**Fixed-wing electric survey drone: product brief**

**Who and why**
- Survey crews of two map fields, quarries and road corridors where there is no runway.
- They want a fixed-wing electric drone, launched by elastic cord and recovered by parachute.

**Flight**
- Payload: the 0.7 kg full-frame camera our customers own, looking straight down.
- 60 minutes at 20 m/s, on an average of 200 W.
- Take-off mass 5.0 kg.
- 21.6 V nominal supply, to suit the chargers in use.

**Must fit**
- Camera: body 127 x 70 x 37 mm, lens 61 mm across and 33 mm long, 1/4-20 tripod socket, M49 x 0.75 filter thread, 8 V and 6 W.
- Launch cord: 150 N at full stretch, 10 m of stretch.

**Handling**
- Rigged span at most 2.4 m; no packed piece longer than 1.5 m.
- Wings go on and off by hand, without tools.
- The battery is changed with the wings on, using one hand tool at most.
- Survey data are copied without taking the camera out.

**Recovery**
- Lands on hard, stony ground at up to 4 m/s and flies again the same day.
- Withstands a 10 g opening shock.
- The parachute still opens if the main battery fails.

**Volume and cost**
- 150 a year.
- Build cost without camera: at most 3,000 US dollars.
- Tooling for the product: at most 10,000 US dollars in all.

**Who makes it**
- Our own small-series shop for plastics, sheet and light machining.
- We can't laminate glass or carbon cloth, and there is no money for injection or foam-moulding tools.

The designer's answer:

**An hour in the air on 200 W**

An hour at 200 W takes 200 Wh. A pack of six cells in series and three in parallel, 21.6 V and 12 Ah, holds 259 Wh, so the flight uses 77%. It weighs 1.29 kg. With the camera that is 2 kg of the 5.0 kg before there is any airframe. My mass tally is 1,310 g for wings and servos, 120 for elevons, 1,285 for fuselage and tail, 370 for the drive, 1,290 for the battery, 270 for the parachute, 110 for electronics and 700 for the camera. That makes 5.46 kg, over the target, so I size the flight loads with 5.46 kg.

A wing of 0.65 m² needs a lift coefficient of 54 N / (245 Pa x 0.65 m²) = 0.34 at 20 m/s. I give it a span of 2,092 mm.

A normal tailplane has a lever of only about 0.58 m on this fuselage. At a usual volume coefficient of 0.45 it needs 0.17 m², say 850 by 200 mm. That is one more thing to pack, and the first to hit the ground. I leave it out. The leading edge is swept 31 degrees, the aerofoil is reflexed, and elevons of 491 by 68 mm do pitch and roll. One fixed fin gives direction.

The motor goes in the nose. In the tail, its 370 g would sit 1.1 m further aft and shift the balance by 75 mm. I estimate the neutral point at x 649 (x runs forward from the tail) and the balance at x 733, so only 9 mm of stability would be left. In the nose I have 84 mm, or 25% of the mean chord. That is more than I want, and the raised elevons pay for it in drag.

A 400 rpm/V motor gives 0.024 N m per ampere: 0.6 N m rated, and about 0.9 at the 40 A limit, after losses. Cruise takes about 160 W at the shaft near 6,000 rpm, or 0.25 N m. The 14 x 9 inch blades fold back on an aluminium yoke, so that they lie along the nose at landing.

Each elevon at full throw needs about 0.14 N m at 20 m/s, taking a hinge coefficient of 0.25, and 0.31 at 30 m/s. The servo's 0.28 N m, through a 16 mm arm and a 20 mm horn, gives 0.35.

**A wing that packs and comes off by hand**

A one-piece wing breaks the 1.5 m limit. A centre section with two outer panels needs two bending joints. I split the wing on the centreline: one joint, and panels 1.31 m from corner to corner.

At 5 g, my own assumption for gusts, half the lift is 134 N, acting 0.43 m out: 58 N m. A 20 x 17 mm carbon tube has a section modulus of 375 mm³, so it sees 155 MPa. An aluminium tube of the same size would bear that, but weighs 113 g against 64. An 8 mm pin, 100 mm behind the tube, stops one wing twisting against the other.

The joined wing drops on to the fuselage with four aluminium tongues. Sprung bolts in the fuselage sides snap into them. Only the front pair fits closely fore and aft, with 0.2 mm each way; the rear pair has 0.6, so the two pairs don't fight. Pulled and turned a quarter, the catches stay open.

**Large shells without laminating**

The tooling budget settles the skins. A foamed wing needs a steam mould, which we can't pay for. Vacuum forming needs only plugs. The wing skins are 0.4 mm ABS, bonded to bought 3 mm honeycomb faced with glass. Plain ABS of the same weight would be under 0.6 mm thick and would sag between ribs up to 248 mm apart. Forming asks for no undercuts, so upper and lower skin meet at the leading edge, on a formed strip that both lap by 10 mm. Bought carbon strips, 8 x 0.8 mm, are the spar caps.

The fuselage shell is 0.8 mm ABS, formed belly up with 3 degrees of draft and open on top under the wing. Flat plywood frames stiffen it. They are laser-cut with slots and tabs, so that they hold one another in place for gluing. The elevon skins are flat ABS.

The tail boom, hatches, cowl and small fittings are sintered in PA12. At 150 a year that needs no tools, and it lets me put bosses, spigots and guides into one piece. The boom also lets the satellite receiver inside it see the sky. Tongues, lugs and horns are 7075 sheet; pins, bolts and catch housings are turned. The firewall is 5 mm phenolic laminate, because it carries the overhung motor.

**Thrown by a cord, dropped on a field**

A cord that falls from 150 N to nothing over 10 m gives 750 J, or 16.6 m/s at 5.46 kg before drag. The hook sits 362 mm ahead of the balance and some 70 below it, so the pull passes through the balance with the nose about 11 degrees up.

A parachute bay on the back would cut through the wing joint, so the bay opens downward, behind the camera. A servo latch frees the cover, and elastic cords throw the pack out. The latch's 0.22 N m on a 16 mm arm gives 14 N, which at a friction of 0.3 frees a cover loaded with 46 N. Four lugs on the back straddle the balance, each with its own leg of about 1.5 m, so the aircraft hangs level. At 5.0 kg a 10 g shock on the front pair alone is 245 N a lug. I design for 255.

Under a 2.1 m canopy I expect 3.3 to 4 m/s. At 4 m/s that is 44 J. Stopping in 38 mm means 21 g on average, with perhaps twice that at the peak. A keel of expanded polypropylene does this. It is three laser-cut slices, 60 mm wide together, reaching 45 mm below the belly's lowest point, the parachute cover. It is bonded to the battery door, right under the pack, so the heaviest mass presses on the foam through the door's ribs. The lens needs its view, so the keel lies ahead of the balance and the tail comes down second, on a pad of its own. In a hard touch the lugs of the parachute cover's rod share that blow.

**Wiring, building, servicing**

The camera stands on four rubber mounts over an open port, with a screw-in filter against grit. Its USB-C socket is under the front hatch. Motor current stays ahead of the camera; receiver, compass and airspeed sensor are in the tail. Leads pass the battery outside the side frames, under ties. A backup battery feeds the autopilot and the latch. If the latch servo stays stalled in 45 °C air, a small diode behind that battery's converter may overheat, so it must be one that carries the converter's full 3 A continuously at that temperature; the model doesn't rate it yet. The latch's plug doesn't fit the elevon sockets. Motor, servos, battery, canopy and sensors are bought.

Five of each wing's six ribs slot on to its spar. The skins close round them in their trimming nests, which hold the twist. The fuselage frame is glued up outside the shell, then lowered in. The tail comes off with three screws. The battery leaves downward on its door, after two M4 screws and a plug under the hatch.

**Against the brief**

- Payload and camera fit: met; 0.7 kg, a 66 mm port for the 61 mm lens, 137 mm between frames for the 127 mm body, with tripod screw, filter and 8 V, 1 A supply.
- Looking straight down: missed by about 3 degrees, because the airframe cruises that much nose-up. The cradle must tilt the camera back.
- Take-off mass: missed, 5.46 kg against 5.0. Those 460 g are 17% of wings, elevons, fuselage and tail, and I see no cheap way to save them: can the buyer accept about 5.5 kg, plus what the thicker plywood adds?
- 60 minutes at 20 m/s on 200 W: to be tested. The energy is there, but I estimate that the keel adds 9% to the drag, and trim adds more. The 160 W at the shaft leaves 40 W for losses, camera and electronics, so the power must first be summed with keel and trim; above 200 W the keel needs a fairing.
- 21.6 V: met.
- Span and packed length: met, 2.09 m of 2.4 and 1.31 m of 1.5.
- Wings by hand: met, four hand-pulled catches and two plugs.
- Battery with wings on: met, one hex key.
- Data with the camera in: met.
- Launch at 150 N: missed in still air, to be tested into wind. I expect it to need a brisk throw into wind; from rest in still air it may take 250 N. For calm days, may the crew use a stronger cord, with a foot release pegged to the ground, because 250 N is too much to hold back by hand? Hook, pad and nose tray would have to be sized for it.
- Landing at 4 m/s: missed on stony ground, to be tested on level ground. The door's design load of 1,400 N is for 3.5 m/s, so the door must first be worked out for 4. A touch some 5 degrees tail-down may overload the camera floor and the tail shelf, so I don't claim it. Stones will cause such a touch, so both need thicker plywood, worked out for it, at some cost in weight, and the camera's mounts and the tray posts need longer studs and screws to reach through it. The tongue guides also need a drop test. Flying again the same day isn't shown: that test must also time the keel's recovery.
- 10 g opening: missed; at 5.46 kg a front lug sees 268 N, 5% over its design load. Lugs, screws and side frames must be worked out again for 300 N, enough for 6 kg, since the thicker plywood adds weight.
- Parachute without main battery: to be tested. The backup battery feeds the latch; the elevons have no backup. Pack and cords must be shown to load the latched cover with less than 46 N.
- 150 a year and cost: not costed. Forming plugs, laser-cut plywood and sintering keep tooling down, but build and tooling must be priced against 3,000 and 10,000 dollars before release.

The model that follows has none of these changes yet. I won't release it before the lugs, the plywood, the door and the camera's tilt are settled; mass and cord wait for the buyer.

design.py (build123d, millimetres) builds the pieces and their assembly, and ends with product, the parts list, where each made piece names the folder of its shop programs. Its other words: bodies: what moves as one, the first standing still; joins: how the copies of a body hold; joints: a tree, each at 0 in the pose drawn; stops: copies that meet at the end of a range; loops: pins that close a linkage; springs: their two ends; cables: drawn only; order: each copy with the way it comes from, and how far; show: about six seconds of the product at work; stands: false if it is held, hung or bolted down; yearly: how many are made in a year; spec: the ratings, loads, sizes and flows of such a product; drives: what moves each axis; tools: tool points with their payload; balances: it walks, flies, swims or balances. Part 1 of 4:

FILE: design.py
"""Fixed-wing electric survey drone: tailless, cord-launched, recovered by parachute.

x runs forward from the fin's top corner, y to the left wing, z up from the belly.
Shells, ribs and frames are drawn about that airframe datum, fittings about their own axes.
Assembled, the datum stands over the floor by the depth of the keel pad.
"""
from functools import cache
from math import atan, atan2, cos, degrees, dist, hypot, pi, radians, sin, sqrt, tan

from build123d import *


# ---------------------------------------------------------------- sheets and gaps
SKIN, CORE = 0.4, 3
ELEVON_SKIN, FIN_SKIN = 0.6, 1.0
SHELL = 0.8
BOOM_WALL = 1.2
WALL = 1.0
PLY, THICK_PLY = 3, 6  # birch plywood
FIREWALL_T = 5  # laminate; it carries the overhung motor
PLATE = 3  # aluminium fittings
PCB, BOARD_R = 1.6, 3
BOND = 0.1  # glue line under a skin
SEAM = 0.08  # half the glue line between two skins
GAP = 0.4  # round a cover
SLOT = PLY + 0.2
REAM_STOCK, REAM_SHORT = 0.1, 0.6  # a blind bore ends in the drilled size
M3_CLEAR, M2_CLEAR, M3_SUNK = 3.4, 2.4, 6.8
PILOT_29, PILOT_22 = 2.3, 1.7  # for tapping screws of 2.9 and 2.2

# ---------------------------------------------------------------- wing
HALF_SPAN = 1046
ROOT_Y, KINK_Y, ROUND_Y, TIP_Y = 0.3, 215, 988, 1018
# y, leading edge x and z, trailing edge x and z, height above and depth below the chord
WING = [(0, 1003, 123, 497, 126, 33.5, 15), (KINK_Y, 875, 127, 484, 131, 28.5, 13),
        (ROUND_Y, 411, 141.5, 236.5, 148, 10.8, 6), (HALF_SPAN, 360, 143, 218, 149.2, 9.5, 5.5)]
# y, sag of the mean line at two thirds of the chord: the reflex that trims the wing at cruise
REFLEX = [(0, 0), (KINK_Y, 6.6), (ROUND_Y, 3.3), (HALF_SPAN, 2.8)]
TIP = [(TIP_Y + 0.3, 0, 1), (1028, 5, 0.8), (1037, 18, 0.5), (1043, 38, 0.25), (HALF_SPAN, 62, 0.06)]  # y, nose set-back, thickness share
TIP_SPIGOT = 10
ELEVON_Y0, ELEVON_Y1, ELEVON_CHORD, ELEVON_HALF = 525, 1016, 68, 5.4
ELEVON_RANGE, ELEVON_RIG = 20, 3.4  # at neutral the elevon follows the reflex
ELEVON_RIB = 54  # ribs and horn reach this far behind the hinge line
HINGE_GAP, END_GAP = 2.8, 1.5
HINGE_WEB = 4.5  # from the hinge line to the middle of each web
HINGES = (30, 150, 320, 480)  # along the hinge line
HINGE_STEM, HINGE_HOLE, HINGE_REACH, HINGE_BLOCK = 3.2, 3.4, 19, (12, 8.4, 6)  # a block behind each web lengthens the stem's seat
SPAR_X, SPAR_SWEEP, SPAR_Y0, SPAR_Y1 = 874, 28, 6, 1003
CAP_W, CAP_T = 8, 0.8
NOSE_LAP, NOSE_STRIP, NOSE_STRIP_Y = 10, 0.4, (6, KINK_Y, 480, 740, ROUND_Y)  # both skins lap this far on to a strip inside the leading edge
LINING_Y, LINING_NOSE, LINING_BEVEL = (45.8, 1007.5), 15, (0.83, 0.96)  # the honeycomb's ends, its set-back, and the shares of the chord over which it thins out
JOINER_X, JOINER_Z, JOINER_D, JOINER_BORE, JOINER_REACH = 720, 133.5, 20, 17, 240
SLEEVE_D, SLEEVE_BORE, SLEEVE_Y1 = 22, 20.1, 244
PIN_X, PIN_Z, PIN_D, PIN_REACH = 620, 129, 8, 43.5
BUSH_D, BUSH_L, BUSH_DEPTH, PIN_PLAY = 12, 48, 44, 0.05
BUSH_SLOT, BUSH_KEY = (9.4, 8.2), (1.5, 3)  # the right bush takes up the scatter between pin and joiner
LEAD_X, LEAD_Y, LEAD_HOLE = 646, 26, 14  # the servo lead leaves the wing here
RIB_RAIL = 4  # left above and below a rib's windows
# y of the middle, rear end, lightening windows
RIBS = {"root": (2.1, 545, [(640, 698), (892, 965)]),
        "lug": (44.2, 548, [(904, 948)]),
        "joiner": (241.5, 545, [(594, 630), (638, 696), (766, 828)]),
        "middle": (385, 496, [(544, 584), (592, 648), (688, 744)]),
        "elevon": (521.7, 454, [(502, 576), (614, 662)]),
        "outer": (770, 381.3, [(426, 448), (482, 512)])}
RIB_HOLE, RIB_HOLES = 18, {"root": range(752, 865, 28), "lug": range(752, 830, 28)}  # only round holes where shear runs from joiner to spar

# ---------------------------------------------------------------- elevon drive
HORN_S, HORN_R, ARM_R = 130, 20, 16  # horn along the hinge line; radii of horn and servo arm
SERVO_AHEAD, SERVO_RISE = 64, 9  # servo shaft from the hinge line, and over the lower skin
SERVO_X, SERVO_Y, SERVO_T = (-23, 7), (-39, -4), 10  # case, from its shaft and arm
SERVO_LUGS, SERVO_LUG_T = [(11, -21), (-27, -21)], 2
ARM_T, ARM_W = 3, 6
BAY_MID, BAY_OPEN, BAY_COVER, BAY_FRAME = (-8, -17), (47, 50), (61, 56), (69, 66)
BAY_SEAT = -8.55  # face between cover and frame
BAY_SCREWS = [(BAY_MID[0] + a * 27.5, BAY_MID[1] + b * 20) for a in (-1, 1) for b in (-1, 1)]
BALL_L, BALL_D, EYE_D, EYE_L, ROD_L = 5, 4.8, 7, 17, 48

# ---------------------------------------------------------------- fuselage
# x, half width, belly z, top z, chine width and height, shoulder radius, crown
HULL = [(102, 7.5, 67, 104, 4.5, 8, 4.5, 0.3), (200, 19, 51, 111, 8, 12, 5, 0.5), (330, 35, 33, 120, 12, 18, 5, 1),
        (445, 50, 20.5, 128.5, 15, 23, 4.5, 1.5), (520, 60, 14, 137, 18, 29, 4, 1.5), (640, 69, 10, 147.5, 22, 38, 4, 1.5),
        (790, 71, 10, 148, 22, 38, 5, 3), (900, 67, 13, 148, 21, 36, 7, 4), (1000, 61, 18, 147, 19, 30, 8, 4),
        (1124, 48, 28, 134, 14, 20, 9, 3), (1160, 42, 43, 129, 14, 20, 11, 2), (1183, 33, 63, 124.5, 16, 20, 15, 1),
        (1196, 22, 77, 120, 19, 19, 19, 0.3)]
SIDE_DRAFT = 3
KNUCKLE, KNUCKLE_H = [(560, 0), (640, 2), (790, 2), (880, 0)], 4  # the chine steps in under the wing: x and depth of the step, and its height
TAIL_X, NOSE_SEAM, NOSE_X, LENGTH = 105, 1124, 1196, 1230
SHELL_X, BOOM_X = (400, NOSE_SEAM + 10), (TAIL_X - 4, 460)  # shell and boom are cut from these lengths
TAIL_SEAM, SEAM_Z, SEAM_LEAN, RING_W = 443, 117, 13, 10  # the joint ring's rear edge at the deck line
RING_FORE, RING_AFT, RING_WALL = 10, 15, 1.6  # spigots
DECK_LINE = [(440, SEAM_Z - 1), (497, 124)]  # rim under the rear deck
HATCH_LINE = [(960, 137), (1130, 122)]  # rim under the front hatch
DECK_NOSE = [(638, 72), (672, 0)]  # front edge of the deck, in plan
HATCH_TAIL = [(950, 66), (980, 0)]  # rear edge of the hatch, in plan
BOOM_SCREWS = [(437, 22, 1), (437, -22, 1), (414, 0, -1)]  # x, y, top or belly
RING_SCREW = (456, 109)  # x, z: one each side holds the shell's corner to the ring
DECK_X, DECK_SEAT, DECK_SWING = TAIL_SEAM + RING_W + GAP, 6, 18  # the deck's rear edge lies on the ring; to come off, it swings up and draws out forward
DECK_TONGUE = (40, 1.6, 6)  # width, thickness and reach under the ring's roof; no magnet or steel catch so near the compass
MAGNET_D, MAGNET_T = 10, 3
WING_MAGNET = (620, 22)  # on the wing, it holds the deck's front down, 230 from the compass; north is up on the left and down on the right
CHEEK_X, CHEEK_Y = 1006, 49.6  # the hatch's rear corners stay on the fuselage, so that it opens with the harness rigged
SIDE_Y, SIDE_X0, SIDE_TOP, SIDE_FOOT = 50, 508, 130, 23  # inner face, rear end, top under the hatch and lower edge of the lengthwise frames
TAIL_SHELF_X, TAIL_SHELF_TAB, TAIL_SHELF_WINDOW = 545, 532, (489, 22, 36)  # closes the shell from the ring to here; x, length and width of the leads' window
RING_LEDGE = (463, 26, 2)  # x, length and thickness of the ring's ledge under that shelf
RIM_STRIP_X, RIM_STRIP_TAB = 536, 584  # from there to the bay frame a strip ties each wall to its side frame
FRAME_X = {"bay": 651.5, "camera": 791.5, "hatch": 1007.5, "fire": 1118.5}  # middles
HALVING_Z = 60  # where frames cross
CAMERA_FLOOR, BATTERY_FLOOR, NOSE_FLOOR, TAIL_FLOOR = 33, 30, 49, 87  # top faces
TAB, CAMERA_TABS, BATTERY_TABS = 24, (685, 758), (818, 880)
END_TAB_Z, NOSE_TAB = 95, 30
TAIL_TRAY, TRAY_SCREWS, DRIVER_HOLE = (325, 442), [(435, 33), (435, -33)], 7  # a driver reaches them through the ring's roof, before the boom covers it
FORMER_X, FORMER_Z, FORMER_WINDOW = 280, 78, (36, 56)  # under the fin's spar
FRAME_SLOTS, FRAME_SLOT = [(18, 22), (-18, 22)], (26, 9)  # y, z, at the foot of bay and camera frame
LOOM_Z, LOOM_LANE, LOOM_TIES, LOOM_SPAN = 58, 3.7, (882, 940), 16  # the leads pass the battery outside the side frames, tied to their posts
LOOM_NOTCH = (57, 18)  # inner edge and height of their way through the camera frame

# ---------------------------------------------------------------- landing pads
# Expanded polypropylene of 45 g/l, in upright slices. Sinking level on to hard ground at 3.3 to 4 m/s, the keel crushes by 32 to 38
# at 35 to 47 g at most; the tail pad takes the second touch, and the nose pad guards hook and cowl.
SLICE, PAD_R = 20, 10
KEEL_DEPTH = 45  # under the datum
# ends on the belly, and corners of the sole: x, z
KEEL_PAD = (757, 870), [(765, -12), (826, -KEEL_DEPTH), (848, -KEEL_DEPTH)]  # on the battery's door, right under the pack, behind it clear of the lens's view
NOSE_PAD = (972, 1044), [(1000, -18), (1020, -18)]
TAIL_PAD = (423, 473), [(429, 12.5), (467, 8.5)]
SKID_X, SKID_HALF = 773, 55  # over the keel's rear end a frame reaches under the side frames' lower edge
SKID_PLATE, SKID_PLATES = (34, 56), (459, SKID_X)  # they back the belly over tail pad and keel

# ---------------------------------------------------------------- battery door in the belly
DOOR_X, DOOR_HALF, DOOR_LAP = (793.5, 936), 40.5, 2.5  # the opening; the door laps over its sides
DOOR_WALL, DOOR_RIBS, DOOR_STOP = 1.6, (-18, 0, 18), (2.2, 14)  # the ribs carry the keel's blow to the pack and the door's ends; thickness and height of the stops at the pack's ends
DOOR_TONGUE, DOOR_SLIDE = (20, 8.4, 4.2), 5  # two tongues rest in the camera frame's slots; slid forward, they come free
DOOR_SCREW_X, DOOR_SCREW_Y, DOOR_LIP, DOOR_BLOCK, INSERT = 948, 22, (34, 62, 4), (22, 60), (5, 8)
VENTS_X, VENTS_Y, VENT = 905, (-27, -9, 9, 27), (26, 7)  # cooling outlets

# ---------------------------------------------------------------- lugs and catches
TONGUE_Y, TONGUE_T, TONGUE_W, REAR_TONGUE_W, TONGUE_DROP = 47.7, 4, 18, 17.2, 22  # the front tongues locate the wing fore and aft
RAMP_DEPTH, RAMP_ANGLE, TONGUE_LEAD = 3.4, 12, (2.5, 6)  # the ramp starts behind the bolt's tip and pushes it back; corners cut as lead-ins
FRONT_CATCH, REAR_CATCH = (882, 96), (672, 103)  # x, z
CATCH_SLOT = (7.4, 6.5)  # the bolt enters freely wherever the guides let the tongue seat
GUIDE_GAP, GUIDE_ARM, GUIDE_T, GUIDE_TOP, GUIDE_FLARE = TONGUE_W + 0.4, 4.5, 5.5, 10, (3, 8)  # a funnel whose floor stops the tongue with its slot on the bolt
GUIDE_PEG, GUIDE_PEGS = 3, [(s * (GUIDE_GAP + GUIDE_ARM) / 2, -18) for s in (1, -1)]
BLADE_TOP, BLADE_KNEE, BLADE_EYES = (-15, 83), 62, [(-14, 81), (-7, 71)]  # leaning lug, from its catch
BLADE_BOLTS, TONGUE_BOLTS, TONGUE_HEAD = [(0, 28), (0, 46)], [(-7, 28), (7, 28)], (40, 14)
BLADE_DOWELS, TONGUE_DOWELS = [(0, 20), (0, 54)], [(-15, 28), (15, 28)]  # they locate each tongue on the lug rib, within 0.15 at its catch
DOWEL_D, DOWEL_L, DOWEL_REAMED, DOWEL_DRILLED = 3, 8, 3.02, 3.1  # bonded in the tongue's reamed hole and the rib's drilled one
EYES, EYE_R, EYE_HOLE, EYE_CHAMFER = [(520, 143), (993, 146.5)], 7, 7, 0.8
EYE_BOLTS, EYE_SHANK = [(0, -28), (0, -44), (36, -44)], 11  # the foot points toward the balance point, and takes a pull along the fuselage
BOLT_D, BOLT_BORE, BOLT_TIP, BOLT_BODY, BOLT_STEM_D, BOLT_TAIL, STROKE = 6, 6.1, 3.2, 12, 4, 29, 4.5
BOLT_NOSE, TAIL_HOLE = 0.5, 3.2
HOUSING_D, HOUSING_NECK, HOUSING_L, HOUSING_END = 11, 9, 22, 2
KNOB_D, KNOB_WAIST, KNOB_L, KNOB_RIM = 13, 8, 13, 3
REST, TANG, TANG_L, REST_SLOT = 4, 5, 4.3, 5.3  # pulled and turned a quarter, the knob's tang rests on two prongs and holds the catch open
SPRING_D, SPRING_WIRE, SPRING_COILS, SPRING_FREE = 5.6, 0.5, 7, 17
SPRING_L = HOUSING_L - HOUSING_END - (BOLT_BODY - BOLT_TIP)
LATCH_X, LATCH_Z, LATCH_NOSE, LATCH_NOSE_D, LATCH_BODY, LATCH_PIN, LATCH_STROKE = 1016, 138.5, 4.5, 4, 34, 3, 5.5  # pin x, bolt z
LATCH_PIN_HOLE = LATCH_PIN - 0.02  # press fit
LATCH_PAD_Z, LATCH_PLATE = 147, (32, 9, 1)
LATCH_FACE = FRAME_X["hatch"] + PLY / 2 + 0.2  # the guide's face butts on the keeper, so that the shut hatch cannot slide aft
KEEPER_Z, KEEPER = 130, (42, 14.5)
HATCH_TONGUE, TONGUE_REACH = (20, 2.4, 124), 5.5  # width, thickness, z; how far it reaches through the firewall
TONGUE_RISE = 0.3  # its slot lies this much higher, since the tongue rises in it as the hatch swings
HATCH_PIVOT, HATCH_SWING = (1121, 0, 128), 7  # unbolted, the hatch swings up about its tongue and draws out aft

# ---------------------------------------------------------------- fin and pitot
FIN = [(100, 418, 110, 10.5), (380, 116, 0, 4)]  # z, leading edge x, trailing edge x, half thickness over the edges' own
FIN_TOP, FIN_STUB, FIN_SCREW, FIN_EDGE = 365, 18, (254, 128), 0.6
FIN_ROOT_X, FIN_ROOT_GAP = 390, 0.5  # the root follows the boom's top line to here
FIN_SEAM_X, FIN_SEAM = (185, 338), (1, 0.3)  # a seam along the root, through the screw: ends, width and depth
FIN_SPAR, FIN_RIB_Z, FIN_NOSE_Z = [(279, 120), (92, 350)], 235, (141, 354.5)
POD_Z, POD_R, POD_NOSE = 373, 6.8, 160
PROBE_D, PROBE_SEAT, PROBE_L, PROBE_HEAD, PROBE_TIP = 6, 14, 62, 9, 3.2
PROBE_DROP, PROBE_DROOP = 1, 3  # it looks into the wind at cruise
PROBE_NECK, PROBE_CONE, PROBE_MOUTH, HOSE_D = 42, 14, 2.5, 4  # neck from the pod; cone from the tip
PROBE_LOCK, PROBE_INSERT = 7, (3, 4)  # a set screw in an insert, this far into the pod's left side, holds the probe, which draws out with its hose
NIPPLE_PLUG, NIPPLE_COLLAR, NIPPLE_BORE = (3.95, 5), 1, 1.4  # soldered into the probe
BARB_STEM, BARB_D, BARB_TIP, BARB_L = 2.4, 2.9, 2.1, 3.5  # for silicone hose 4 x 2; stem and barb are of one length
HOSE_BEND, HOSE_KNEE = 14, 82.5  # in the pod the hose turns down to follow the spar

# ---------------------------------------------------------------- motor and propeller
SHAFT_Z, SHAFT_D, MOTOR_D, MOTOR_L, MOTOR_PCD = 99, 6, 42, 56, 25
MOTOR_X, FIREWALL_BACK = FRAME_X["fire"] + FIREWALL_T / 2, FRAME_X["fire"] - FIREWALL_T / 2
MOTOR_BOLTS = [(MOTOR_PCD / 2 * cos(radians(a)), MOTOR_PCD / 2 * sin(radians(a))) for a in (45, 135, 225, 315)]
COWL_WALL, COWL_SCREWS = 1.2, [(36, 114), (-36, 114), (35, 92), (-35, 92)]  # y, z
INLET = (66, 28, 10)  # z, width and height of the cooling inlet under the spinner
LEADS_OUT, LEADS_R = 3.5, 26  # the motor's leads leave its base this far ahead of the firewall, and bend aft
TIE_Y, TIE_Z, TIE = 10, 77, (2.5, 1)  # a tie holds them to the firewall, clear of the rotor
YOKE_X, YOKE_T, YOKE_W, PIVOT_R, PIVOT_AHEAD = 1204, 12, 14, 40, 1  # wide enough for the blades to fold along the blunt nose
YOKE_END, FORK_ROOT = PIVOT_R + 4.5, PIVOT_R - 6
FORK_FLOOR, FORK_STEP = 1.6, 1.8  # the floor's edge is the blade's fold stop
PARK_R, PARK_MAGNET, PARK_SENSOR, SHELF_X = 12, (4, 2), (6, 6, 3), 1193  # two magnets in the yoke and a Hall sensor, by which the controller parks the yoke level
LEAD_EYE = (1150, 37, 103)  # holds the sensor's lead off the rotor
BLADE_ROOT, BLADE_HUB, BLADE_SHANK, PIVOT_HOLE, SPINNER_D = 8, 4.5, (3.5, 3, 8), 3.1, 40  # folding blade with an 8 mm root and a 3 mm pivot
# from the pivot: station, chord, pitch angle, thickness, rake
BLADE = [(5, 6.5, 5, 4.6, 0), (24, 17, 24, 4.2, 3.5), (46, 27, 24, 3.4, 6.5), (70, 29, 20, 3, 6), (95, 26, 16, 2.4, 2.5), (120, 20, 13, 1.8, -4), (141, 8, 12, 1, -12)]
FOLD = 62  # back from radial; on their stops the blades follow the cowl, clear of it all the way round, and stay over the landing pads wherever they stop

# ---------------------------------------------------------------- parachute bay
BAY_X, BAY_HALF, BAY_TOP, BAY_R = (505, 620), 38, 106, 10
BAY_MIDDLE = sum(BAY_X) / 2
COVER_X, COVER_HALF, COVER_PROUD = (495, 648), 43, 10
ROD_X, ROD_Z, ROD_D, ROD_HALF, ROD_LUG = 499, 10.8, 3, 25, 5
ROD_RIB = (3, 8, 2)  # a rib runs up the liner from each of the rod's lugs, which touch the ground in a hard landing: thickness, depth at foot and top
CHUTE_LATCH = (644, 0, 16)  # the latch arm's hub
STRIKER_X, STRIKER_Y = (626, 633), (-9, 3)
COVER_SWING, PACK_DROP = 151, 130
TAIL_SHELF_Z = BAY_TOP + WALL + BOND + PLY / 2  # the tail shelf lies on the liner, and the rim strips are level with it
PACK_Z, COVER_RIB_Y, TETHER = 12.5, 20, (545, 8.5)
CORD_Y, CORD_Z = 18, 26  # ejector cords
HARNESS_D, HARNESS_X, HARNESS_Z = 1.6, 524, 7.4  # the harness leaves the bay here, two legs on each side
# The legs are so long that their ring clears the tail, and streams 500 behind it with the fin between them; then they hold the riser over the balance point.
FRONT_LEG, BALANCE_X = 1500, 733
REAR_LEG = hypot(BALANCE_X - EYES[0][0], EYES[1][1] - EYES[0][1] + sqrt(FRONT_LEG ** 2 - (EYES[1][0] - BALANCE_X) ** 2))

# ---------------------------------------------------------------- payload and electrics
LENS_X, LENS_D, LENS_L, PORT_D, FILTER_D, FILTER_L = 722, 61, 33, 66, 49, 3  # filter thread M49 x 0.75
CAMERA, CAMERA_BASE, CAMERA_Z = (127, 70, 37), -33, 52.5  # body; its tripod face; its lens flange
DAMPER_D, DAMPER_H, DAMPER_STUD, DAMPERS = 10, 15, 6, [(a * 41, b * 19) for a in (-1, 1) for b in (-1, 1)]
CRADLE_T, CRADLE_R, CRADLE_L, CRADLE_GAP, CRADLE_REACH, CRADLE_H = 1.5, 1.5, 98, 66, 32, 32
TRIPOD_Z, TRIPOD_D, TRIPOD_HOLE = 70, 6.35, 6.6  # 1/4-20 UNC
POST_H, POSTS = 60, [(x, y) for x in (697, 753) for y in (-42, 42)]
PILOT_X, PILOT_BOARD, PILOT_HOLES, SPACER_H = 725, (78, 58), (68, 48), 3
PILOT_FLOOR = CAMERA_FLOOR + POST_H + PLY
PILOT_Z = PILOT_FLOOR + SPACER_H
POWER_X, POWER_BOARD, POWER_HOLES, POWER_POST = 1061, (90, 68), (80, 58), 25
POWER_Z = NOSE_FLOOR + POWER_POST
SOCKET_BACK = {"PH": 7, "ZE": 8}  # from a board's edge to pin 1 of a JST side-entry socket, by series
# sockets: edge (the way the mouth faces), place along it, pins, series
# The latch, on the backed-up 5 V rail, has a locking series of its own: its lead and the elevons' 6 V leads don't fit each other's sockets.
PILOT_SOCKETS = {"gps": ("aft", 11.5, 6, "PH"), "airspeed": ("aft", -2, 4, "PH"), "latch": ("aft", -13, 3, "ZE"),
                 "power": ("fore", 11.5, 6, "PH"), "radio": ("fore", -2, 4, "PH"), "esc": ("fore", -13, 3, "PH"),
                 "left": ("left", -14, 3, "PH"), "shutter": ("left", 6, 2, "PH"), "safety": ("left", 17, 2, "PH"),
                 "right": ("right", -14, 3, "PH"), "backup": ("right", 14, 2, "PH")}
POWER_SOCKETS = {"pilot": ("aft", 17, 6, "PH"), "camera": ("aft", 3, 2, "PH")}
WIRE_HOLE, POWER_D, CORE_D = 3.75, 4.5, 1.2  # hole and outside of 12 AWG; outside of a signal core
POWER_PADS = {"battery +": (-29, -25), "battery -": (-29, -13), "esc +": (27, -25), "esc -": (27, -13)}
BATTERY, BATTERY_X, STRAPS, STRAP = (132, 74, 66), 862, (840, 884), (20, 1.5)
OUTLET, OUTLET_AT = (14, 18, 6), (41, 10.5)  # the pack's leads leave its top, and have room to stand up as it passes the opening
ESC, ESC_X = (66, 32, 14), 1054
RADIO, RADIO_AT = (53, 28, 11), (972, -25)
BACKUP, BACKUP_AT = (52, 17, 12), (972, 30)
GPS_X, AIRSPEED_X = 395, 343
XT60_AT, BACKUP_PLUG, WING_PLUG = (-8, 121), (48, 118), (585, 22)  # y, z on the hatch frame, under the hatch; x, y on the bay liner
DATA_SOCKET, DATA_AT = (12, 7, 20), (-51, 100)  # the camera's USB-C socket, on the hatch frame: y, z of its foot
PLUG_L, SOCKET_L = 7, 16  # of the in-line connectors, from the mating face
BUTTON, BUTTON_D = (1045, 104), 8
HOOK_X, HOOK_D, HOOK_UP, HOOK_DOWN, HOOK_L, HOOK_R = 1095, 4, 13.5, 8.5, 26, 5  # far forward, so that the cord holds the nose 11 degrees up
HOOK_PAD, HOOK_SEAT, HOOK_WELL = (22, 38), 7, 12  # the nut's seat over the belly; room for its socket wrench

MIN_Z = (Align.CENTER, Align.CENTER, Align.MIN)
MAX_Z = (Align.CENTER, Align.CENTER, Align.MAX)
CUT, KEEP = Mode.SUBTRACT, Mode.INTERSECT


# ================================================================ lines of the airframe
def along(rows, at):
    """The row at a station, on straight lines between the given ones."""
    a, b = next((pair for pair in zip(rows, rows[1:]) if at <= pair[1][0]), rows[-2:])
    return [p + (q - p) * (at - a[0]) / (b[0] - a[0]) for p, q in zip(a[1:], b[1:])]


def faired(rows, at):
    """The row at a station, on smooth curves that never overshoot the given ones."""
    if not rows[0][0] < at < rows[-1][0]:
        return along(rows, at)
    k = max(i for i, row in enumerate(rows) if row[0] <= at)
    step = rows[k + 1][0] - rows[k][0]
    t, out = (at - rows[k][0]) / step, []
    for c in range(1, len(rows[0])):
        rates = [(b[c] - a[c]) / (b[0] - a[0]) for a, b in zip(rows, rows[1:])]
        slopes = [rates[0], *(2 * p * q / (p + q) if p * q > 0 else 0 for p, q in zip(rates, rates[1:])), rates[-1]]
        out.append((1 - t) ** 2 * ((1 + 2 * t) * rows[k][c] + t * step * slopes[k]) + t * t * ((3 - 2 * t) * rows[k + 1][c] + (t - 1) * step * slopes[k + 1]))
    return out


def steps(a, b, count):
    return [a + (b - a) * k / (count - 1) for k in range(count)]


def curve(points):
    return Edge.make_spline([Vector(p) for p in points], parameters=list(range(len(points))))


def closed(*runs):
    """One outline through runs of points: a spline along each run, a straight line to the next."""
    edges = []
    for run, after in zip(runs, runs[1:] + runs[:1]):
        if len(run) > 1:
            edges.append(curve(run))
        if (Vector(run[-1]) - Vector(after[0])).length > 1e-6:
            edges.append(Edge.make_line(run[-1], after[0]))
    return Wire(edges)


def outline(points, radius=0):
    face = Face(Wire.make_polygon(points))
    face = face.fillet_2d(radius, face.vertices()) if radius else face
    return face if face.normal_at().Z > 0 else -face


def prism(points, plane=Plane.XZ, reach=200):
    """An outline drawn right through the airframe."""
    return Solid.extrude(plane.offset(-reach) * outline(points), plane.z_dir * 2 * reach)


def placed(point, way, x_dir=None):
    return Location(Plane(origin=point, x_dir=x_dir, z_dir=way))


def both(place, even="x"):
    """A place on the left and its twin on the right, for a piece that is symmetric along its own axis `even`."""
    p = Plane(place)
    origin, x, z = (Vector(v.X, -v.Y, v.Z) for v in (p.origin, p.x_dir, p.z_dir))
    return [place, placed(origin, -z if even == "z" else z, -x if even == "x" else x)]


def grid(size, x=0):
    return [(x + a * size[0] / 2, b * size[1] / 2) for a in (-1, 1) for b in (-1, 1)]


CHORD_SHARES = [1 - cos(a) for a in steps(0, pi / 2, 19)]


def wing_shape(u):
    """Thickness along the chord, 1 at the crest; hollow toward the trailing edge."""
    return sqrt(u) * (1 - u) ** 1.35 / 0.34


def reflex(u, y):
    return along(REFLEX, abs(y))[0] * 6.75 * u * u * (u - 1)


def fin_shape(u):
    return sqrt(u) * (1 - u) / 0.385


def wing_z(x, y, side, out=0, share=1):
    """Height of the inside of the upper (1) or lower (-1) skin, or `out` beyond it."""
    nose, nose_z, tail, tail_z, above, below = along(WING, abs(y))
    u = min(max((nose - x) / (nose - tail), 0), 1)
    return nose_z + (tail_z - nose_z) * u + reflex(u, y) + side * (SEAM + out + share * (above if side > 0 else below) * wing_shape(u))


def wing_mid(x, y):
    return (wing_z(x, y, 1) + wing_z(x, y, -1)) / 2


def aerofoil(y, side, out=0, back=0, share=1):
    """Points of one surface from nose to tail, `out` beyond the inside of the skin."""
    nose, nose_z, tail, tail_z, above, below = along(WING, abs(y))
    height, points = share * (above if side > 0 else below), []
    for u in CHORD_SHARES:
        blunt = max(0, 1 - u / 0.08) ** 3
        points.append((nose - back + (tail - nose + back) * u + 0.8 * out * blunt, y,
                       nose_z + (tail_z - nose_z) * u + reflex(u, y) + side * (SEAM + height * wing_shape(u) + out * sqrt(1 - blunt ** 2))))
    return points


def fin_y(x, z):
    """Half thickness inside the fin's skins."""
    nose, tail, half = along(FIN, z)
    return SEAM + FIN_EDGE - FIN_SKIN + half * fin_shape(min(max((nose - x) / (nose - tail), 0), 1))


def fin_foil(z, side, inset=0):
    """Points of one side from nose to tail, `inset` under the outside."""
    nose, tail, half = along(FIN, z)
    blunt = [max(0, 1 - u / 0.08) ** 3 for u in CHORD_SHARES]
    return [(nose + (tail - nose) * u - 0.6 * inset * b, side * (SEAM + half * fin_shape(u) + FIN_EDGE * sqrt(1 - b * b) - inset), z) for u, b in zip(CHORD_SHARES, blunt)]


def fin_core(z0, z1, front, rear, inset=BOND):
    """What fits inside the fin, between two shares of its chord."""
    def cut(z):
        nose, tail, _ = along(FIN, z)
        xs = [nose + (tail - nose) * u for u in steps(front, rear, 11)]
        return closed([(x, fin_y(x, z) - inset, z) for x in xs], [(x, inset - fin_y(x, z), z) for x in xs[::-1]])
    return Solid.make_loft([cut(z0), cut(z1)], True)


def belly_z(x):
    return faired(HULL, x)[1]


def top_z(x):
    return faired(HULL, x)[2]


def side_y(x, z):
    """Half width of the flat side."""
    half, _, top, _, _, shoulder, crown = faired(HULL, x)
    return half - (top - crown - shoulder - z) * tan(radians(SIDE_DRAFT))


def section(x, inset=0, rim=None, knuckled=False):
    """The fuselage at x; with a rim its sides run straight up to that height."""
    _, belly, top, chine_y, chine_z, shoulder, crown = faired(HULL, x)
    low, high = belly + chine_z, rim or top - crown - shoulder
    flat, roof = side_y(x, low) - chine_y, side_y(x, high) - shoulder
    edges = [Edge.make_line((x, -flat, belly + inset), (x, flat, belly + inset))]

    def corner(a, tip, b):
        a, tip, b = Vector(a), Vector(tip), Vector(b)
        return Edge.make_bezier(a, a + (tip - a) * 0.55, b + (tip - b) * 0.55, b)

    for s in (1, -1):
        y0, y1 = s * (side_y(x, low) - inset), s * (side_y(x, high) - inset)
        y0 -= s * (faired(KNUCKLE, x)[0] if KNUCKLE[0][0] < x < KNUCKLE[-1][0] else 0)
        side = [(x, y0, low), *[(x, s * (side_y(x, low + KNUCKLE_H) - inset), low + KNUCKLE_H)] * knuckled, (x, y1, high)]
        edges += [corner((x, s * flat, belly + inset), (x, y0 - s * chine_z * tan(radians(SIDE_DRAFT)), belly + inset), side[0]), *map(Edge.make_line, side, side[1:])]
        if not rim:
            edges.append(corner((x, y1, high), (x, y1, top - crown - inset), (x, s * roof, top - crown - inset)))
    edges.append(Edge.make_line((x, y1, high), (x, -y1, high)) if rim else Edge.make_bezier((x, roof, top - crown - inset), (x, 0, top + crown - inset), (x, -roof, top - crown - inset)))
    return Wire(edges)


def has_knuckle(x0, x1):
    return x1 > KNUCKLE[0][0] and x0 < KNUCKLE[-1][0]


@cache
def hull(x0, x1, inset=0, rim=None):
    return Solid.make_loft([section(x, inset, rim, has_knuckle(x0, x1)) for x in steps(x0, x1, max(6, round((x1 - x0) / 30)))])


def frame_face(x, inset=SHELL + BOND, thick=PLY):
    """The room for a cross frame at x, laid flat: y across, z up."""
    x += thick / 2 if x > FRAME_X["camera"] - PLY else -thick / 2
    face = Face(Plane.YZ.offset(x).to_local_coords(section(x, inset, None, has_knuckle(x, x))))
    return face if face.normal_at().Z > 0 else -face


def seam_x(z, ahead=0):
    return TAIL_SEAM + ahead - (SEAM_Z - min(z, SEAM_Z)) * tan(radians(SEAM_LEAN))


def between_seams(behind, ahead):
    return prism([(seam_x(0, behind), 0), (seam_x(0, ahead), 0), (seam_x(SEAM_Z, ahead), SEAM_Z), (seam_x(SEAM_Z, ahead), 170),
                  (seam_x(SEAM_Z, behind), 170), (seam_x(SEAM_Z, behind), SEAM_Z)])


@cache
def under_wing():
    """All that lies below the middle of the wing, with a cover's gap."""
    def cut(y):
        top = aerofoil(y, 1, SKIN + GAP)
        top[-1] = (top[-1][0] - 1, *top[-1][1:])
        return closed(top, [(top[-1][0], y, 60)], [(top[0][0], y, 60)])
    return Solid.make_loft([cut(-100), cut(0), cut(100)], True)


def on_belly(x, y=0):
    """A place on the outside of the belly, z pointing in."""
    return placed((x, y, belly_z(x)), (belly_z(x - 1) - belly_z(x + 1), 0, 2), (2, 0, belly_z(x + 1) - belly_z(x - 1)))


def on_side(x, z):
    """A place on the outside of the left side, z pointing out."""
    return placed((x, side_y(x, z), z), (side_y(x - 1, z) - side_y(x + 1, z), 2, -2 * tan(radians(SIDE_DRAFT))))


def on_top(x, y):
    half, _, top, _, _, shoulder, crown = faired(HULL, x)
    return top - crown * (y / (half - shoulder)) ** 2


def on_wing(x, y, side):
    """A place on the inside of a skin, z pointing up."""
    return placed((x, y, wing_z(x, y, side)), (wing_z(x - 1, y, side) - wing_z(x + 1, y, side), wing_z(x, y - 1, side) - wing_z(x, y + 1, side), 2))


def hinge_point(y):
    x = along(WING, y)[2] + ELEVON_CHORD
    return Vector(x, y, wing_mid(x, y))


HINGE_WAY = (hinge_point(ELEVON_Y1) - hinge_point(ELEVON_Y0)).normalized()
HINGE_L = (hinge_point(ELEVON_Y1) - hinge_point(ELEVON_Y0)).length
FORWARD = HINGE_WAY.cross(Vector(0, 0, 1)).normalized()
HINGE = placed(hinge_point(ELEVON_Y0), FORWARD.cross(HINGE_WAY), FORWARD) * Rot(0, ELEVON_RIG, 0)  # x forward, y along the left hinge line
HINGE_SWEEP, ELEVON_DEPTH = degrees(atan2(FORWARD.Y, FORWARD.X)), ELEVON_CHORD * FORWARD.X
WEDGE = degrees(atan(ELEVON_HALF / ELEVON_DEPTH))


def spot(place, x=0, y=0, z=0):
    return (place * Pos(x, y, z)).position


def skin_over_hinge(x, y, side):
    """Height of a skin's inside over the hinge line's plane."""
    p = spot(HINGE, x, y)
    return wing_z(p.X, p.Y, side) - p.Z


SERVO_TILT = degrees(atan2(skin_over_hinge(SERVO_AHEAD - 38, HORN_S - 17, -1) - skin_over_hinge(SERVO_AHEAD + 22, HORN_S - 17, -1), 60))
SERVO = HINGE * Pos(SERVO_AHEAD, HORN_S, skin_over_hinge(SERVO_AHEAD, HORN_S - 17, -1) + SERVO_RISE) * Rot(0, SERVO_TILT, 0)
FRAME_RIM = [spot(SERVO, BAY_MID[0] + a * BAY_FRAME[0] / 2, BAY_MID[1] + b * BAY_FRAME[1] / 2, BAY_SEAT) for a in (-1, 0, 1) for b in (-1, 1)]
SERVO *= Pos(0, 0, max(wing_z(p.X, p.Y, -1) - p.Z for p in FRAME_RIM) + BOND / 2)  # the flat frame lies on the curved skin
HORN = HINGE * Pos(0, HORN_S, 0) * Rot(90, 0, 0)
ARM_BALL, HORN_BALL = spot(SERVO, 0, (ARM_T + BALL_L) / 2, -ARM_R), spot(HINGE, 0, HORN_S + (PLATE + BALL_L) / 2, -HORN_R)
ROD_WAY = (ARM_BALL - HORN_BALL).normalized()
LATCH_SERVO = placed(CHUTE_LATCH, (1, 0, 0), (0, -1, 0))  # shaft down, arm aft
SPAR_WAY = Vector(-sin(radians(SPAR_SWEEP)), cos(radians(SPAR_SWEEP)), 0)


def spar_x(y):
    return SPAR_X - y * tan(radians(SPAR_SWEEP))


@cache
def cap_line(side):
    """Outer face of a spar cap, a glue line from the skin: it bends with the wing at the kink."""
    def room(y):
        return min(side * wing_z(spar_x(y) + a * SPAR_WAY.Y, y - a * SPAR_WAY.X, side) for a in (-CAP_W / 2, CAP_W / 2))
    rows = [(y, room(y)) for y in (SPAR_Y0, KINK_Y, ROUND_Y, SPAR_Y1)]
    sag = max(along(rows, y)[0] - room(y) for y in steps(SPAR_Y0, SPAR_Y1, 60)) + BOND / 2
    return [(y, side * (z - sag)) for y, z in rows]


def cap_z(y, side, inward=0):
    return along(cap_line(side), y)[0] - side * inward


def spar_edge(side, inward):
    """Points along the spar, `inward` from a cap's outer face."""
    return [((y - SPAR_Y0) / SPAR_WAY.Y, z - side * inward) for y, z in cap_line(side)]


def spar_mid(y):
    return (cap_z(y, 1) + cap_z(y, -1)) / 2


def flat(sketch, thickness=PLY):
    """A cut plate, about its middle plane."""
    with BuildPart() as plate:
        extrude(sketch, thickness / 2, dir=(0, 0, 1), both=True)
    return plate.part


def mirrored(part):
    with BuildPart() as twin:
        add(mirror(part, Plane.XZ, mode=Mode.PRIVATE))
    return twin.part


# ================================================================ wing
@cache
def wing_skin(side):
    return Solid.make_loft([closed(aerofoil(y, side, SKIN), aerofoil(y, side)[::-1]) for y in (ROOT_Y, KINK_Y, ROUND_Y, TIP_Y)], True)


def behind_hinge(ahead, y0, y1):
    """Corners in plan of what lies behind a line parallel to the hinge."""
    edge = [(hinge_point(y).X + ahead / FORWARD.X, y) for y in (y0, y1)]
    return edge + [(x - ELEVON_CHORD - 20, y) for x, y in edge[::-1]]


def wing_openings(side):
    """In plan: the elevon's bay, slots for lugs and tongues, and below a notch for the horn, the servo's hatch and its lead's hole."""
    with BuildSketch() as plan:
        add(outline(behind_hinge(HINGE_GAP / 2, ELEVON_Y0 - END_GAP, TIP_Y + 10), 1.6))
        with Locations((EYES[0][0], SIDE_Y + PLY + PLATE / 2)):
            RectangleRounded(2 * EYE_R + 3, PLATE + 2, 1.6)
        with Locations(*[(x, TONGUE_Y) for x, _ in ([FRONT_CATCH] if side > 0 else [FRONT_CATCH, REAR_CATCH])]):
            RectangleRounded(TONGUE_W + 2.6, TONGUE_T + 1, 1.6)
        if side < 0:
            with Locations((LEAD_X, LEAD_Y)):
                Circle(LEAD_HOLE / 2)
            eye = spot(HINGE, 0, HORN_S, -HORN_R)
            with Locations((eye.X, eye.Y)):
                RectangleRounded(9, PLATE + 2, 1.6, rotation=HINGE_SWEEP)
            middle = spot(SERVO, *BAY_MID, BAY_SEAT - WALL / 2)
            with Locations((middle.X, middle.Y)):
                RectangleRounded(BAY_COVER[0] + 1, BAY_COVER[1] + 1, 4.5, rotation=HINGE_SWEEP)
    return plan.sketch


@cache
def wing_panel(side):
    with BuildPart() as skin:
        add(wing_skin(side))
        extrude(wing_openings(side), 200, dir=(0, 0, 1), mode=CUT)
    return skin.part


def make_left_upper_skin():
    return wing_panel(1)


def make_left_lower_skin():
    return wing_panel(-1)


def make_right_upper_skin():
    return mirrored(wing_panel(1))


def make_right_lower_skin():
    return mirrored(wing_panel(-1))


@cache
def wing_core(side):
    """Honeycomb over the whole chord, a glue line inside a skin; toward the trailing edge it is bevelled to meet its fellow."""
    def cut(y):
        nose, _, tail, *_ = along(WING, y)
        bevel, end = (nose + (tail - nose) * u for u in LINING_BEVEL)
        outer, inner = ([(x, y, wing_z(x, y, side, -inset)) for x in (nose + (rear - nose) * t * t for t in steps(0.14, 1, 16))] for rear, inset in ((end, BOND), (bevel, BOND + CORE)))
        return closed(outer, [(end, y, wing_mid(end, y) + side * BOND / 2)], inner[::-1])
    return Solid.make_loft([cut(y) for y in (LINING_Y[0], KINK_Y, ROUND_Y, LINING_Y[1])], True)


@cache
def lining(side, way):
    """The panel ahead of (1) or behind (-1) the spar cap, cut to clear the rear web, its hinge blocks and the servo's frame."""
    ys = (LINING_Y[0] - 1, KINK_Y, ROUND_Y, LINING_Y[1] + 1)
    with BuildSketch() as plan:
        add(outline([(spar_x(y) + way * (CAP_W / 2 + 0.3) / SPAR_WAY.Y, y) for y in (ys[-1], ys[0])] + [(along(WING, y)[0] - LINING_NOSE if way > 0 else 0, y) for y in ys]))
        add(wing_openings(side), mode=CUT)
        add(outline(behind_hinge(HINGE_WEB, ELEVON_Y0 - END_GAP - 0.1, TIP_Y)), mode=CUT)
        with Locations(*[(p.X, p.Y) for p in (spot(HINGE, HINGE_WEB + PLY / 2, s) for s in HINGES)]):
            Rectangle(2 * HINGE_BLOCK[2] + 2, HINGE_BLOCK[0] + 1, rotation=HINGE_SWEEP, mode=CUT)
        if side < 0:
            middle = spot(SERVO, *BAY_MID, BAY_SEAT + PLY / 2)
            with Locations((middle.X, middle.Y)):
                RectangleRounded(BAY_FRAME[0] + 1, BAY_FRAME[1] + 1, 5, rotation=HINGE_SWEEP, mode=CUT)
    with BuildPart() as panel:
        add(wing_core(side))
        extrude(plan.sketch, 200, dir=(0, 0, 1), mode=KEEP)
        with Locations(HINGE * Pos(HINGE_WEB, HINGE_L / 2)):  # the rear web is bonded against this edge
            Box(PLY + 2 * BOND, HINGE_L + 2 * END_GAP + 2 * BOND, 30, mode=CUT)
    return panel.part


NOSE_ENDS = [Vector(along(WING, y)[0], y) for y in (NOSE_STRIP_Y[0], NOSE_STRIP_Y[-1])]
NOSE_WAY = (NOSE_ENDS[1] - NOSE_ENDS[0]).cross(Vector(0, 0, 1)).normalized()  # in plan, square to the leading edge


def nose_curve(y, inset):
    """Points round the inside of the leading edge and square to it, from the lower skin to the upper."""
    x, z = along(WING, y)[:2]
    reach, points = NOSE_LAP + (Vector(x, y) - NOSE_ENDS[0]).dot(NOSE_WAY), []
    for t in steps(-1, 1, 13):
        side, depth = (t > 0) - (t < 0), reach * t * t
        p = Vector(x, y) - NOSE_WAY * depth
        rise = abs(wing_z(p.X, p.Y, side) - z)
        slope = atan2(rise, 2 * depth) if side else pi / 2
        points.append(p - NOSE_WAY * inset * sin(slope) + Vector(0, 0, z + side * (rise - inset * cos(slope))))
    return points


@cache
def make_left_nose_strip():
    with BuildPart() as strip:
        add(Solid.make_loft([closed(nose_curve(y, BOND), nose_curve(y, BOND + NOSE_STRIP)[::-1]) for y in NOSE_STRIP_Y], True))
    return strip.part


def make_right_nose_strip():
    return mirrored(make_left_nose_strip())


def elevon_half(x):
    """Half the height inside the elevon's wedge, x from the hinge line."""
    return SEAM + ELEVON_HALF * (1 + x / ELEVON_DEPTH)

def elevon_skin(notch):
    """x from the trailing edge, y along it; the ends lie in the line of flight."""
    width, shift = (ELEVON_DEPTH - HINGE_GAP / 2) / cos(radians(WEDGE)), tan(radians(HINGE_SWEEP))
    tail, front = ELEVON_DEPTH * shift, HINGE_GAP / 2 * shift
    with BuildSketch() as skin:
        Polygon((0, tail), (width, front), (width, HINGE_L + front), (0, HINGE_L + tail), align=None)
        if notch:
            with Locations((width, HORN_S)):
                RectangleRounded(39, PLATE + 1, 1.6, mode=CUT)
    return flat(skin.sketch, ELEVON_SKIN)


def make_elevon_top():
    return elevon_skin(False)


def make_elevon_bottom():
    return elevon_skin(True)


@cache
def make_left_wing_tip():
    def cut(y, back, share):
        return closed(aerofoil(y, 1, SKIN, back, share), aerofoil(y, -1, SKIN, back, share)[::-1])

    def inside(y, inset, front, rear, share=1):
        xs = steps(along(WING, y)[0] - front, hinge_point(y).X + rear, 11)
        return closed(*[[(x, y, wing_z(x, y, side, -inset, share)) for x in xs[::side]] for side in (1, -1)])

    with BuildPart() as tip:
        add(Solid.make_loft([cut(*row) for row in TIP]))
        add(Solid.make_loft([inside(y, BOND, 5, 8) for y in (TIP_Y - TIP_SPIGOT, TIP_Y + 1)], True))
        add(Solid.make_loft([inside(TIP_Y - TIP_SPIGOT - 1, 1.3, 9, 10), inside(TIP_Y + 3, 1.3, 9, 10), inside(TIP_Y + 18, 1, 34, 6, 0.5)], True), mode=CUT)
        add(Solid.make_loft([inside(TIP_Y + 2, 1, 60, -42, 0.9), inside(TIP_Y + 17, 0.8, 60, -32, 0.52)], True), mode=CUT)
    return tip.part


def make_right_wing_tip():
    return mirrored(make_left_wing_tip())


def rib_edge(y, side, xs, inset=BOND):
    """A rib's edge is square, so it follows whichever of its two faces has less room."""
    return [(x, side * min(side * wing_z(x, y + d, side, -inset) for d in (-PLY / 2, PLY / 2))) for x in xs]


def rib_face(y, rear, inset):
    """The nose is stepped to carry the nose strip; the rest lies `inset` under the skins."""
    nose = along(WING, y + PLY / 2)[0]
    step = nose - (NOSE_LAP + 0.7) / NOSE_WAY.X
    front, back = steps(nose - 4, step, 4), [step + (rear - step) * u ** 1.8 for u in steps(0, 1, 16)]
    return Face(closed(*[rib_edge(y, side, xs[::side], under) for side in (1, -1) for xs, under in ((front, NOSE_STRIP + 4 * BOND), (back, inset))[::side]]))


def skew(width):
    """Length of the slot that lets a swept strip of this width through a plywood plate."""
    return width / SPAR_WAY.Y + PLY * tan(radians(SPAR_SWEEP)) + 0.2


def wing_rib(name):
    y, rear, windows = RIBS[name]
    inset = BOND if y < LINING_Y[0] else CORE + 2 * BOND
    with BuildSketch() as rib:
        add(rib_face(y, rear, inset))
        for x0, x1 in windows:
            corners = rib_edge(y, -1, (x0, x1), inset + RIB_RAIL) + rib_edge(y, 1, (x1, x0), inset + RIB_RAIL)
            add(outline(corners, 2), mode=CUT)
        for x in RIB_HOLES.get(name, ()):
            with Locations((x, wing_mid(x, y))):
                Circle(RIB_HOLE / 2, mode=CUT)
        if y > SPAR_Y0:
            with Locations((spar_x(y), spar_mid(y) + 0.05)):
                Rectangle(skew(PLY), 40, align=(Align.CENTER, Align.MAX), mode=CUT)
            with Locations(*[(spar_x(y), cap_z(y, s, CAP_T + 0.1) + s * 5) for s in (1, -1)]):
                Rectangle(skew(CAP_W), 10, mode=CUT)
        if y < SLEEVE_Y1:
            with Locations((JOINER_X, JOINER_Z)):
                Circle(SLEEVE_D / 2 + 0.1, mode=CUT)
        if y < BUSH_L:
            with Locations((PIN_X, PIN_Z)):
                Circle(BUSH_D / 2 + 0.1, mode=CUT)
                Rectangle(BUSH_D / 2 + BUSH_KEY[0] + 0.2, BUSH_KEY[1] + 0.2, align=(Align.MIN, Align.CENTER), mode=CUT)
        if name == "lug":
            with Locations(*TONGUE_SCREWS):
                Circle(M3_CLEAR / 2, mode=CUT)
            with Locations(*RIB_DOWELS):
                Circle(DOWEL_DRILLED / 2, mode=CUT)
            with Locations((LEAD_X, wing_mid(LEAD_X, y))):
                Circle(5, mode=CUT)
    return flat(rib.sketch)


def on_lug_rib(front, rear):
    return [(c[0] + x, c[1] + z) for c, holes in ((FRONT_CATCH, front), (REAR_CATCH, rear)) for x, z in holes]


TONGUE_SCREWS, RIB_DOWELS = on_lug_rib(BLADE_BOLTS, TONGUE_BOLTS), on_lug_rib(BLADE_DOWELS, TONGUE_DOWELS)


def make_root_rib():
    return wing_rib("root")


def make_lug_rib():
    return wing_rib("lug")


def make_joiner_rib():
    return wing_rib("joiner")


def make_middle_rib():
    return wing_rib("middle")


def make_elevon_bay_rib():
    return wing_rib("elevon")


def make_outer_rib():
    return wing_rib("outer")


def make_spar_web():
    def s(y):
        return (y - SPAR_Y0) / SPAR_WAY.Y
    crossings = [y for y, _, _ in RIBS.values() if y > SPAR_Y0]
    with BuildSketch() as web:
        add(outline(spar_edge(-1, CAP_T + 0.05) + spar_edge(1, CAP_T + 0.05)[::-1]))
        with Locations(*[(s(y), spar_mid(y) - 0.05) for y in crossings]):
            Rectangle(skew(PLY), 40, align=(Align.CENTER, Align.MIN), mode=CUT)
        for y0, y1 in zip(crossings, crossings[1:] + [SPAR_Y1]):
            for y in steps(y0, y1, round((y1 - y0) / 36) + 1)[1:-1]:
                with Locations((s(y), spar_mid(y))):
                    SlotOverall(28, (cap_z(y, 1) - cap_z(y, -1)) * 0.6, mode=CUT)
    return flat(web.sketch)


def spar_cap(side):
    """A straight strip, as it lies on the web."""
    with BuildSketch() as cap:
        add(outline(spar_edge(side, 0) + spar_edge(side, CAP_T)[::-1]))
    return flat(cap.sketch, CAP_W)


def make_rear_web():
    """Closes the wing ahead of the elevon, and takes the stems of the hinges."""
    def edge(side):
        return [(s, side * (min(side * skin_over_hinge(HINGE_WEB + d, s, side) for d in (-PLY / 2, PLY / 2)) - BOND)) for s in steps(-1.5, HINGE_L - 11, 8)]
    with BuildSketch() as web:
        add(Face(closed(edge(1), edge(-1)[::-1])))
        with Locations(*[(s, 0) for s in HINGES]):
            Circle(HINGE_HOLE / 2, mode=CUT)
    return flat(web.sketch)


def make_elevon_web():
    with BuildSketch() as web:
        with Locations((HINGE_L / 2 + 1.75, 0)):
            Rectangle(HINGE_L - 8.5, 2 * (elevon_half(-HINGE_WEB - PLY / 2) - BOND / 2))
        with Locations(*[(s, 0) for s in HINGES]):
            Circle(HINGE_HOLE / 2, mode=CUT)
        with Locations((HORN_S, 0)):
            Rectangle(SLOT, 20, align=(Align.CENTER, Align.MAX), mode=CUT)
    return flat(web.sketch)


def make_hinge_block():
    with BuildSketch() as pad:
        RectangleRounded(*HINGE_BLOCK[:2], 1)
        Circle(HINGE_HOLE / 2, mode=CUT)
    return flat(pad.sketch, HINGE_BLOCK[2])


def make_elevon_rib():
    """Stands in the line of flight; x from the hinge line."""
    top = [(x, elevon_half(x * FORWARD.X - 0.5) - BOND / 2) for x in (-7, -ELEVON_RIB)]
    with BuildSketch() as rib:
        add(outline(top + [(x, -z) for x, z in top[::-1]]))
    return flat(rib.sketch)


def make_horn():
    """Bonded between the elevon's skins as a whole rib; its eye lies square below the hinge line."""
    def inside(x, side):
        return x, side * (elevon_half(x) - BOND)
    web_back = -HINGE_WEB - PLY / 2 - 0.1
    with BuildSketch() as horn:
        Polygon((-3, -0.1), (web_back, -0.1), inside(web_back, 1), inside(-ELEVON_RIB, 1), inside(-ELEVON_RIB, -1), inside(-19, -1),
                (-2.5, -HORN_R - 2.5), (2.8, -HORN_R + 2), (-3, -9), align=None)
        with Locations((0, -HORN_R)):
            Circle(3.6)
            Circle(1, mode=CUT)  # M2
    return flat(horn.sketch, PLATE)


def make_servo_frame():
    with BuildSketch() as frame:
        with Locations(BAY_MID):
            RectangleRounded(*BAY_FRAME, 5)
            RectangleRounded(*BAY_OPEN, 2, mode=CUT)
        with Locations(*BAY_SCREWS):
            Circle(M2_CLEAR / 2, mode=CUT)
    return flat(frame.sketch)


def make_left_servo_cover():
    with BuildPart() as cover:
        with BuildSketch(Plane.XY.offset(BAY_SEAT)):
            with Locations(BAY_MID):
                RectangleRounded(*BAY_COVER, 4)
            RectangleRounded(20, ARM_T + 2, 1.5, mode=CUT)
            with Locations(*BAY_SCREWS):
                Circle(M2_CLEAR / 2, mode=CUT)
        extrude(amount=-WALL)
        with Locations(*[(x, y, BAY_SEAT) for x, y in SERVO_LUGS]):
            Cylinder(3.2, -BAY_SEAT - SERVO_LUG_T / 2, align=MIN_Z)
            Cylinder(PILOT_22 / 2, 10, align=MIN_Z, mode=CUT)
        with Locations(*[(sum(SERVO_X) / 2, y, BAY_SEAT) for y in (SERVO_Y[0] + 4, SERVO_Y[1] - 4)]):  # the case lies on two ribs
            Box(26, 1.5, -BAY_SEAT - SERVO_T / 2 - 0.1, align=MIN_Z)
    return cover.part


def make_right_servo_cover():
    return mirrored(make_left_servo_cover())


def tongue(sketch):
    """A fitting that ends below in a ramp; its origin is on the catch's axis, +z is its outer face."""
    with BuildPart() as plate:
        extrude(sketch, TONGUE_T / 2, dir=(0, 0, 1), both=True)
        with BuildSketch(Plane.YZ):
            Polygon((-TONGUE_DROP, TONGUE_T / 2), (-TONGUE_DROP, TONGUE_T / 2 - RAMP_DEPTH), (RAMP_DEPTH / tan(radians(RAMP_ANGLE)) - TONGUE_DROP, TONGUE_T / 2), align=None)
        extrude(amount=TONGUE_W, both=True, mode=CUT)
    return plate.part


def tongue_end(width):
    """Corners of a tongue's tapered end, from back to front."""
    corner = [(width / 2 - TONGUE_LEAD[0], -TONGUE_DROP), (width / 2, TONGUE_LEAD[1] - TONGUE_DROP)]
    return [(-x, y) for x, y in corner[::-1]] + corner


def blade_lug_outline():
    half, (x, z) = TONGUE_W / 2, BLADE_TOP
    with BuildSketch() as lug:
        Polygon(*tongue_end(TONGUE_W), (half, BLADE_KNEE), (x + 3.7, z + 3.3), (x - 4.2, z - 2.6), (-half, BLADE_KNEE + 1), align=None)
        fillet(lug.vertices().filter_by_position(Axis.Y, BLADE_KNEE - 1, BLADE_KNEE + 2), 5)
        with Locations(BLADE_TOP):
            Circle(5)
        with Locations(*BLADE_EYES):
            Circle(2.25, mode=CUT)
        with Locations(*BLADE_BOLTS):
            Circle(M3_CLEAR / 2, mode=CUT)
        with Locations(*BLADE_DOWELS):
            Circle(DOWEL_REAMED / 2, mode=CUT)
        SlotOverall(*CATCH_SLOT, mode=CUT)
    return lug.sketch


def make_right_blade_lug():
    return tongue(blade_lug_outline())


def make_left_blade_lug():
    return tongue(mirror(blade_lug_outline(), Plane.YZ))


def rear_tongue_outline():
    with BuildSketch() as lug:
        Polygon(*tongue_end(REAR_TONGUE_W), *[(s * REAR_TONGUE_W / 2, TONGUE_BOLTS[0][1]) for s in (1, -1)], align=None)
        with Locations((0, TONGUE_BOLTS[0][1])):
            SlotOverall(*TONGUE_HEAD)
        with Locations(*TONGUE_BOLTS):
            Circle(M3_CLEAR / 2, mode=CUT)
        with Locations(*TONGUE_DOWELS):
            Circle(DOWEL_REAMED / 2, mode=CUT)
        SlotOverall(*CATCH_SLOT, mode=CUT)
    return lug.sketch


def make_rear_tongue():
    return tongue(rear_tongue_outline())


def turned(points):
    """A round piece from its half section (radius, z)."""
    with BuildPart() as piece:
        with BuildSketch(Plane.XZ):
            add(outline(points))
        revolve(axis=Axis.Z)
    return piece.part


def make_wing_pin():
    r = (PIN_D - PIN_PLAY) / 2
    return turned([(0, -PIN_REACH), (r - 1, -PIN_REACH), (r, 1 - PIN_REACH), (r, PIN_REACH - 1), (r - 1, PIN_REACH), (0, PIN_REACH)])


def make_pin_bush():
    r, bore = BUSH_D / 2, PIN_D / 2
    return turned([(bore + 0.3, 0), (r, 0), (r, BUSH_L - 0.5), (r - 0.5, BUSH_L), (0, BUSH_L), (0, BUSH_DEPTH),
                   (bore - REAM_STOCK, BUSH_DEPTH), (bore - REAM_STOCK, BUSH_DEPTH - REAM_SHORT), (bore, BUSH_DEPTH - REAM_SHORT), (bore, 0.3)])


def make_slotted_bush():
    """Its key keeps the slot level: it holds the pin up and down only."""
    with BuildPart() as bush:
        with BuildSketch():
            Circle(BUSH_D / 2)
            Rectangle(BUSH_D / 2 + BUSH_KEY[0], BUSH_KEY[1], align=(Align.MIN, Align.CENTER))
            SlotOverall(*BUSH_SLOT, mode=CUT)
        extrude(amount=BUSH_L)
        chamfer(bush.faces().sort_by(Axis.Z)[0].inner_wires()[0].edges(), 0.4)
    return bush.part


def make_sleeve_plug():
    with BuildSketch() as disc:
        Circle(SLEEVE_BORE / 2 - 0.1)
    return flat(disc.sketch)


# ================================================================ fuselage
def saddle(y_of, x0, x1):
    """Points under the lower skin for a wall at y_of(x)."""
    xs = [x1 + (x0 - x1) * u ** 1.8 for u in steps(1, 0, 16)]
    return [(x, min(wing_z(x, y_of(x) + d, -1, SKIN + GAP + 0.2) for d in (-1.5, 1.5))) for x in xs]


def shell_offcut():
    """From the side: what is routed off the formed shell, along the tail seam, deck line, wing saddle and hatch line."""
    nose = along(WING, side_y(965, 124) - 2)[0] + 2
    seat = saddle(lambda x: side_y(x, 118), DECK_LINE[1][0] + 8, nose - 9)
    ahead = RING_W + 0.3
    corner_z = along(DECK_LINE, seam_x(SEAM_Z, ahead))[0]
    face = Face(closed([(seam_x(0, ahead), 0)], [(seam_x(SEAM_Z, ahead) + (corner_z - SEAM_Z) * tan(radians(SEAM_LEAN)), corner_z)], [DECK_LINE[1]], seat,
                       [(nose, seat[-1][1] + 1.5)], [(nose, along(HATCH_LINE, nose)[0])], [HATCH_LINE[1]], [(HATCH_LINE[1][0], 170)], [(380, 170)], [(380, 0)]))
    return face.fillet_2d(3.2, [v for v in face.vertices() if abs(v.X - nose) < 0.01 and v.Y < 130])
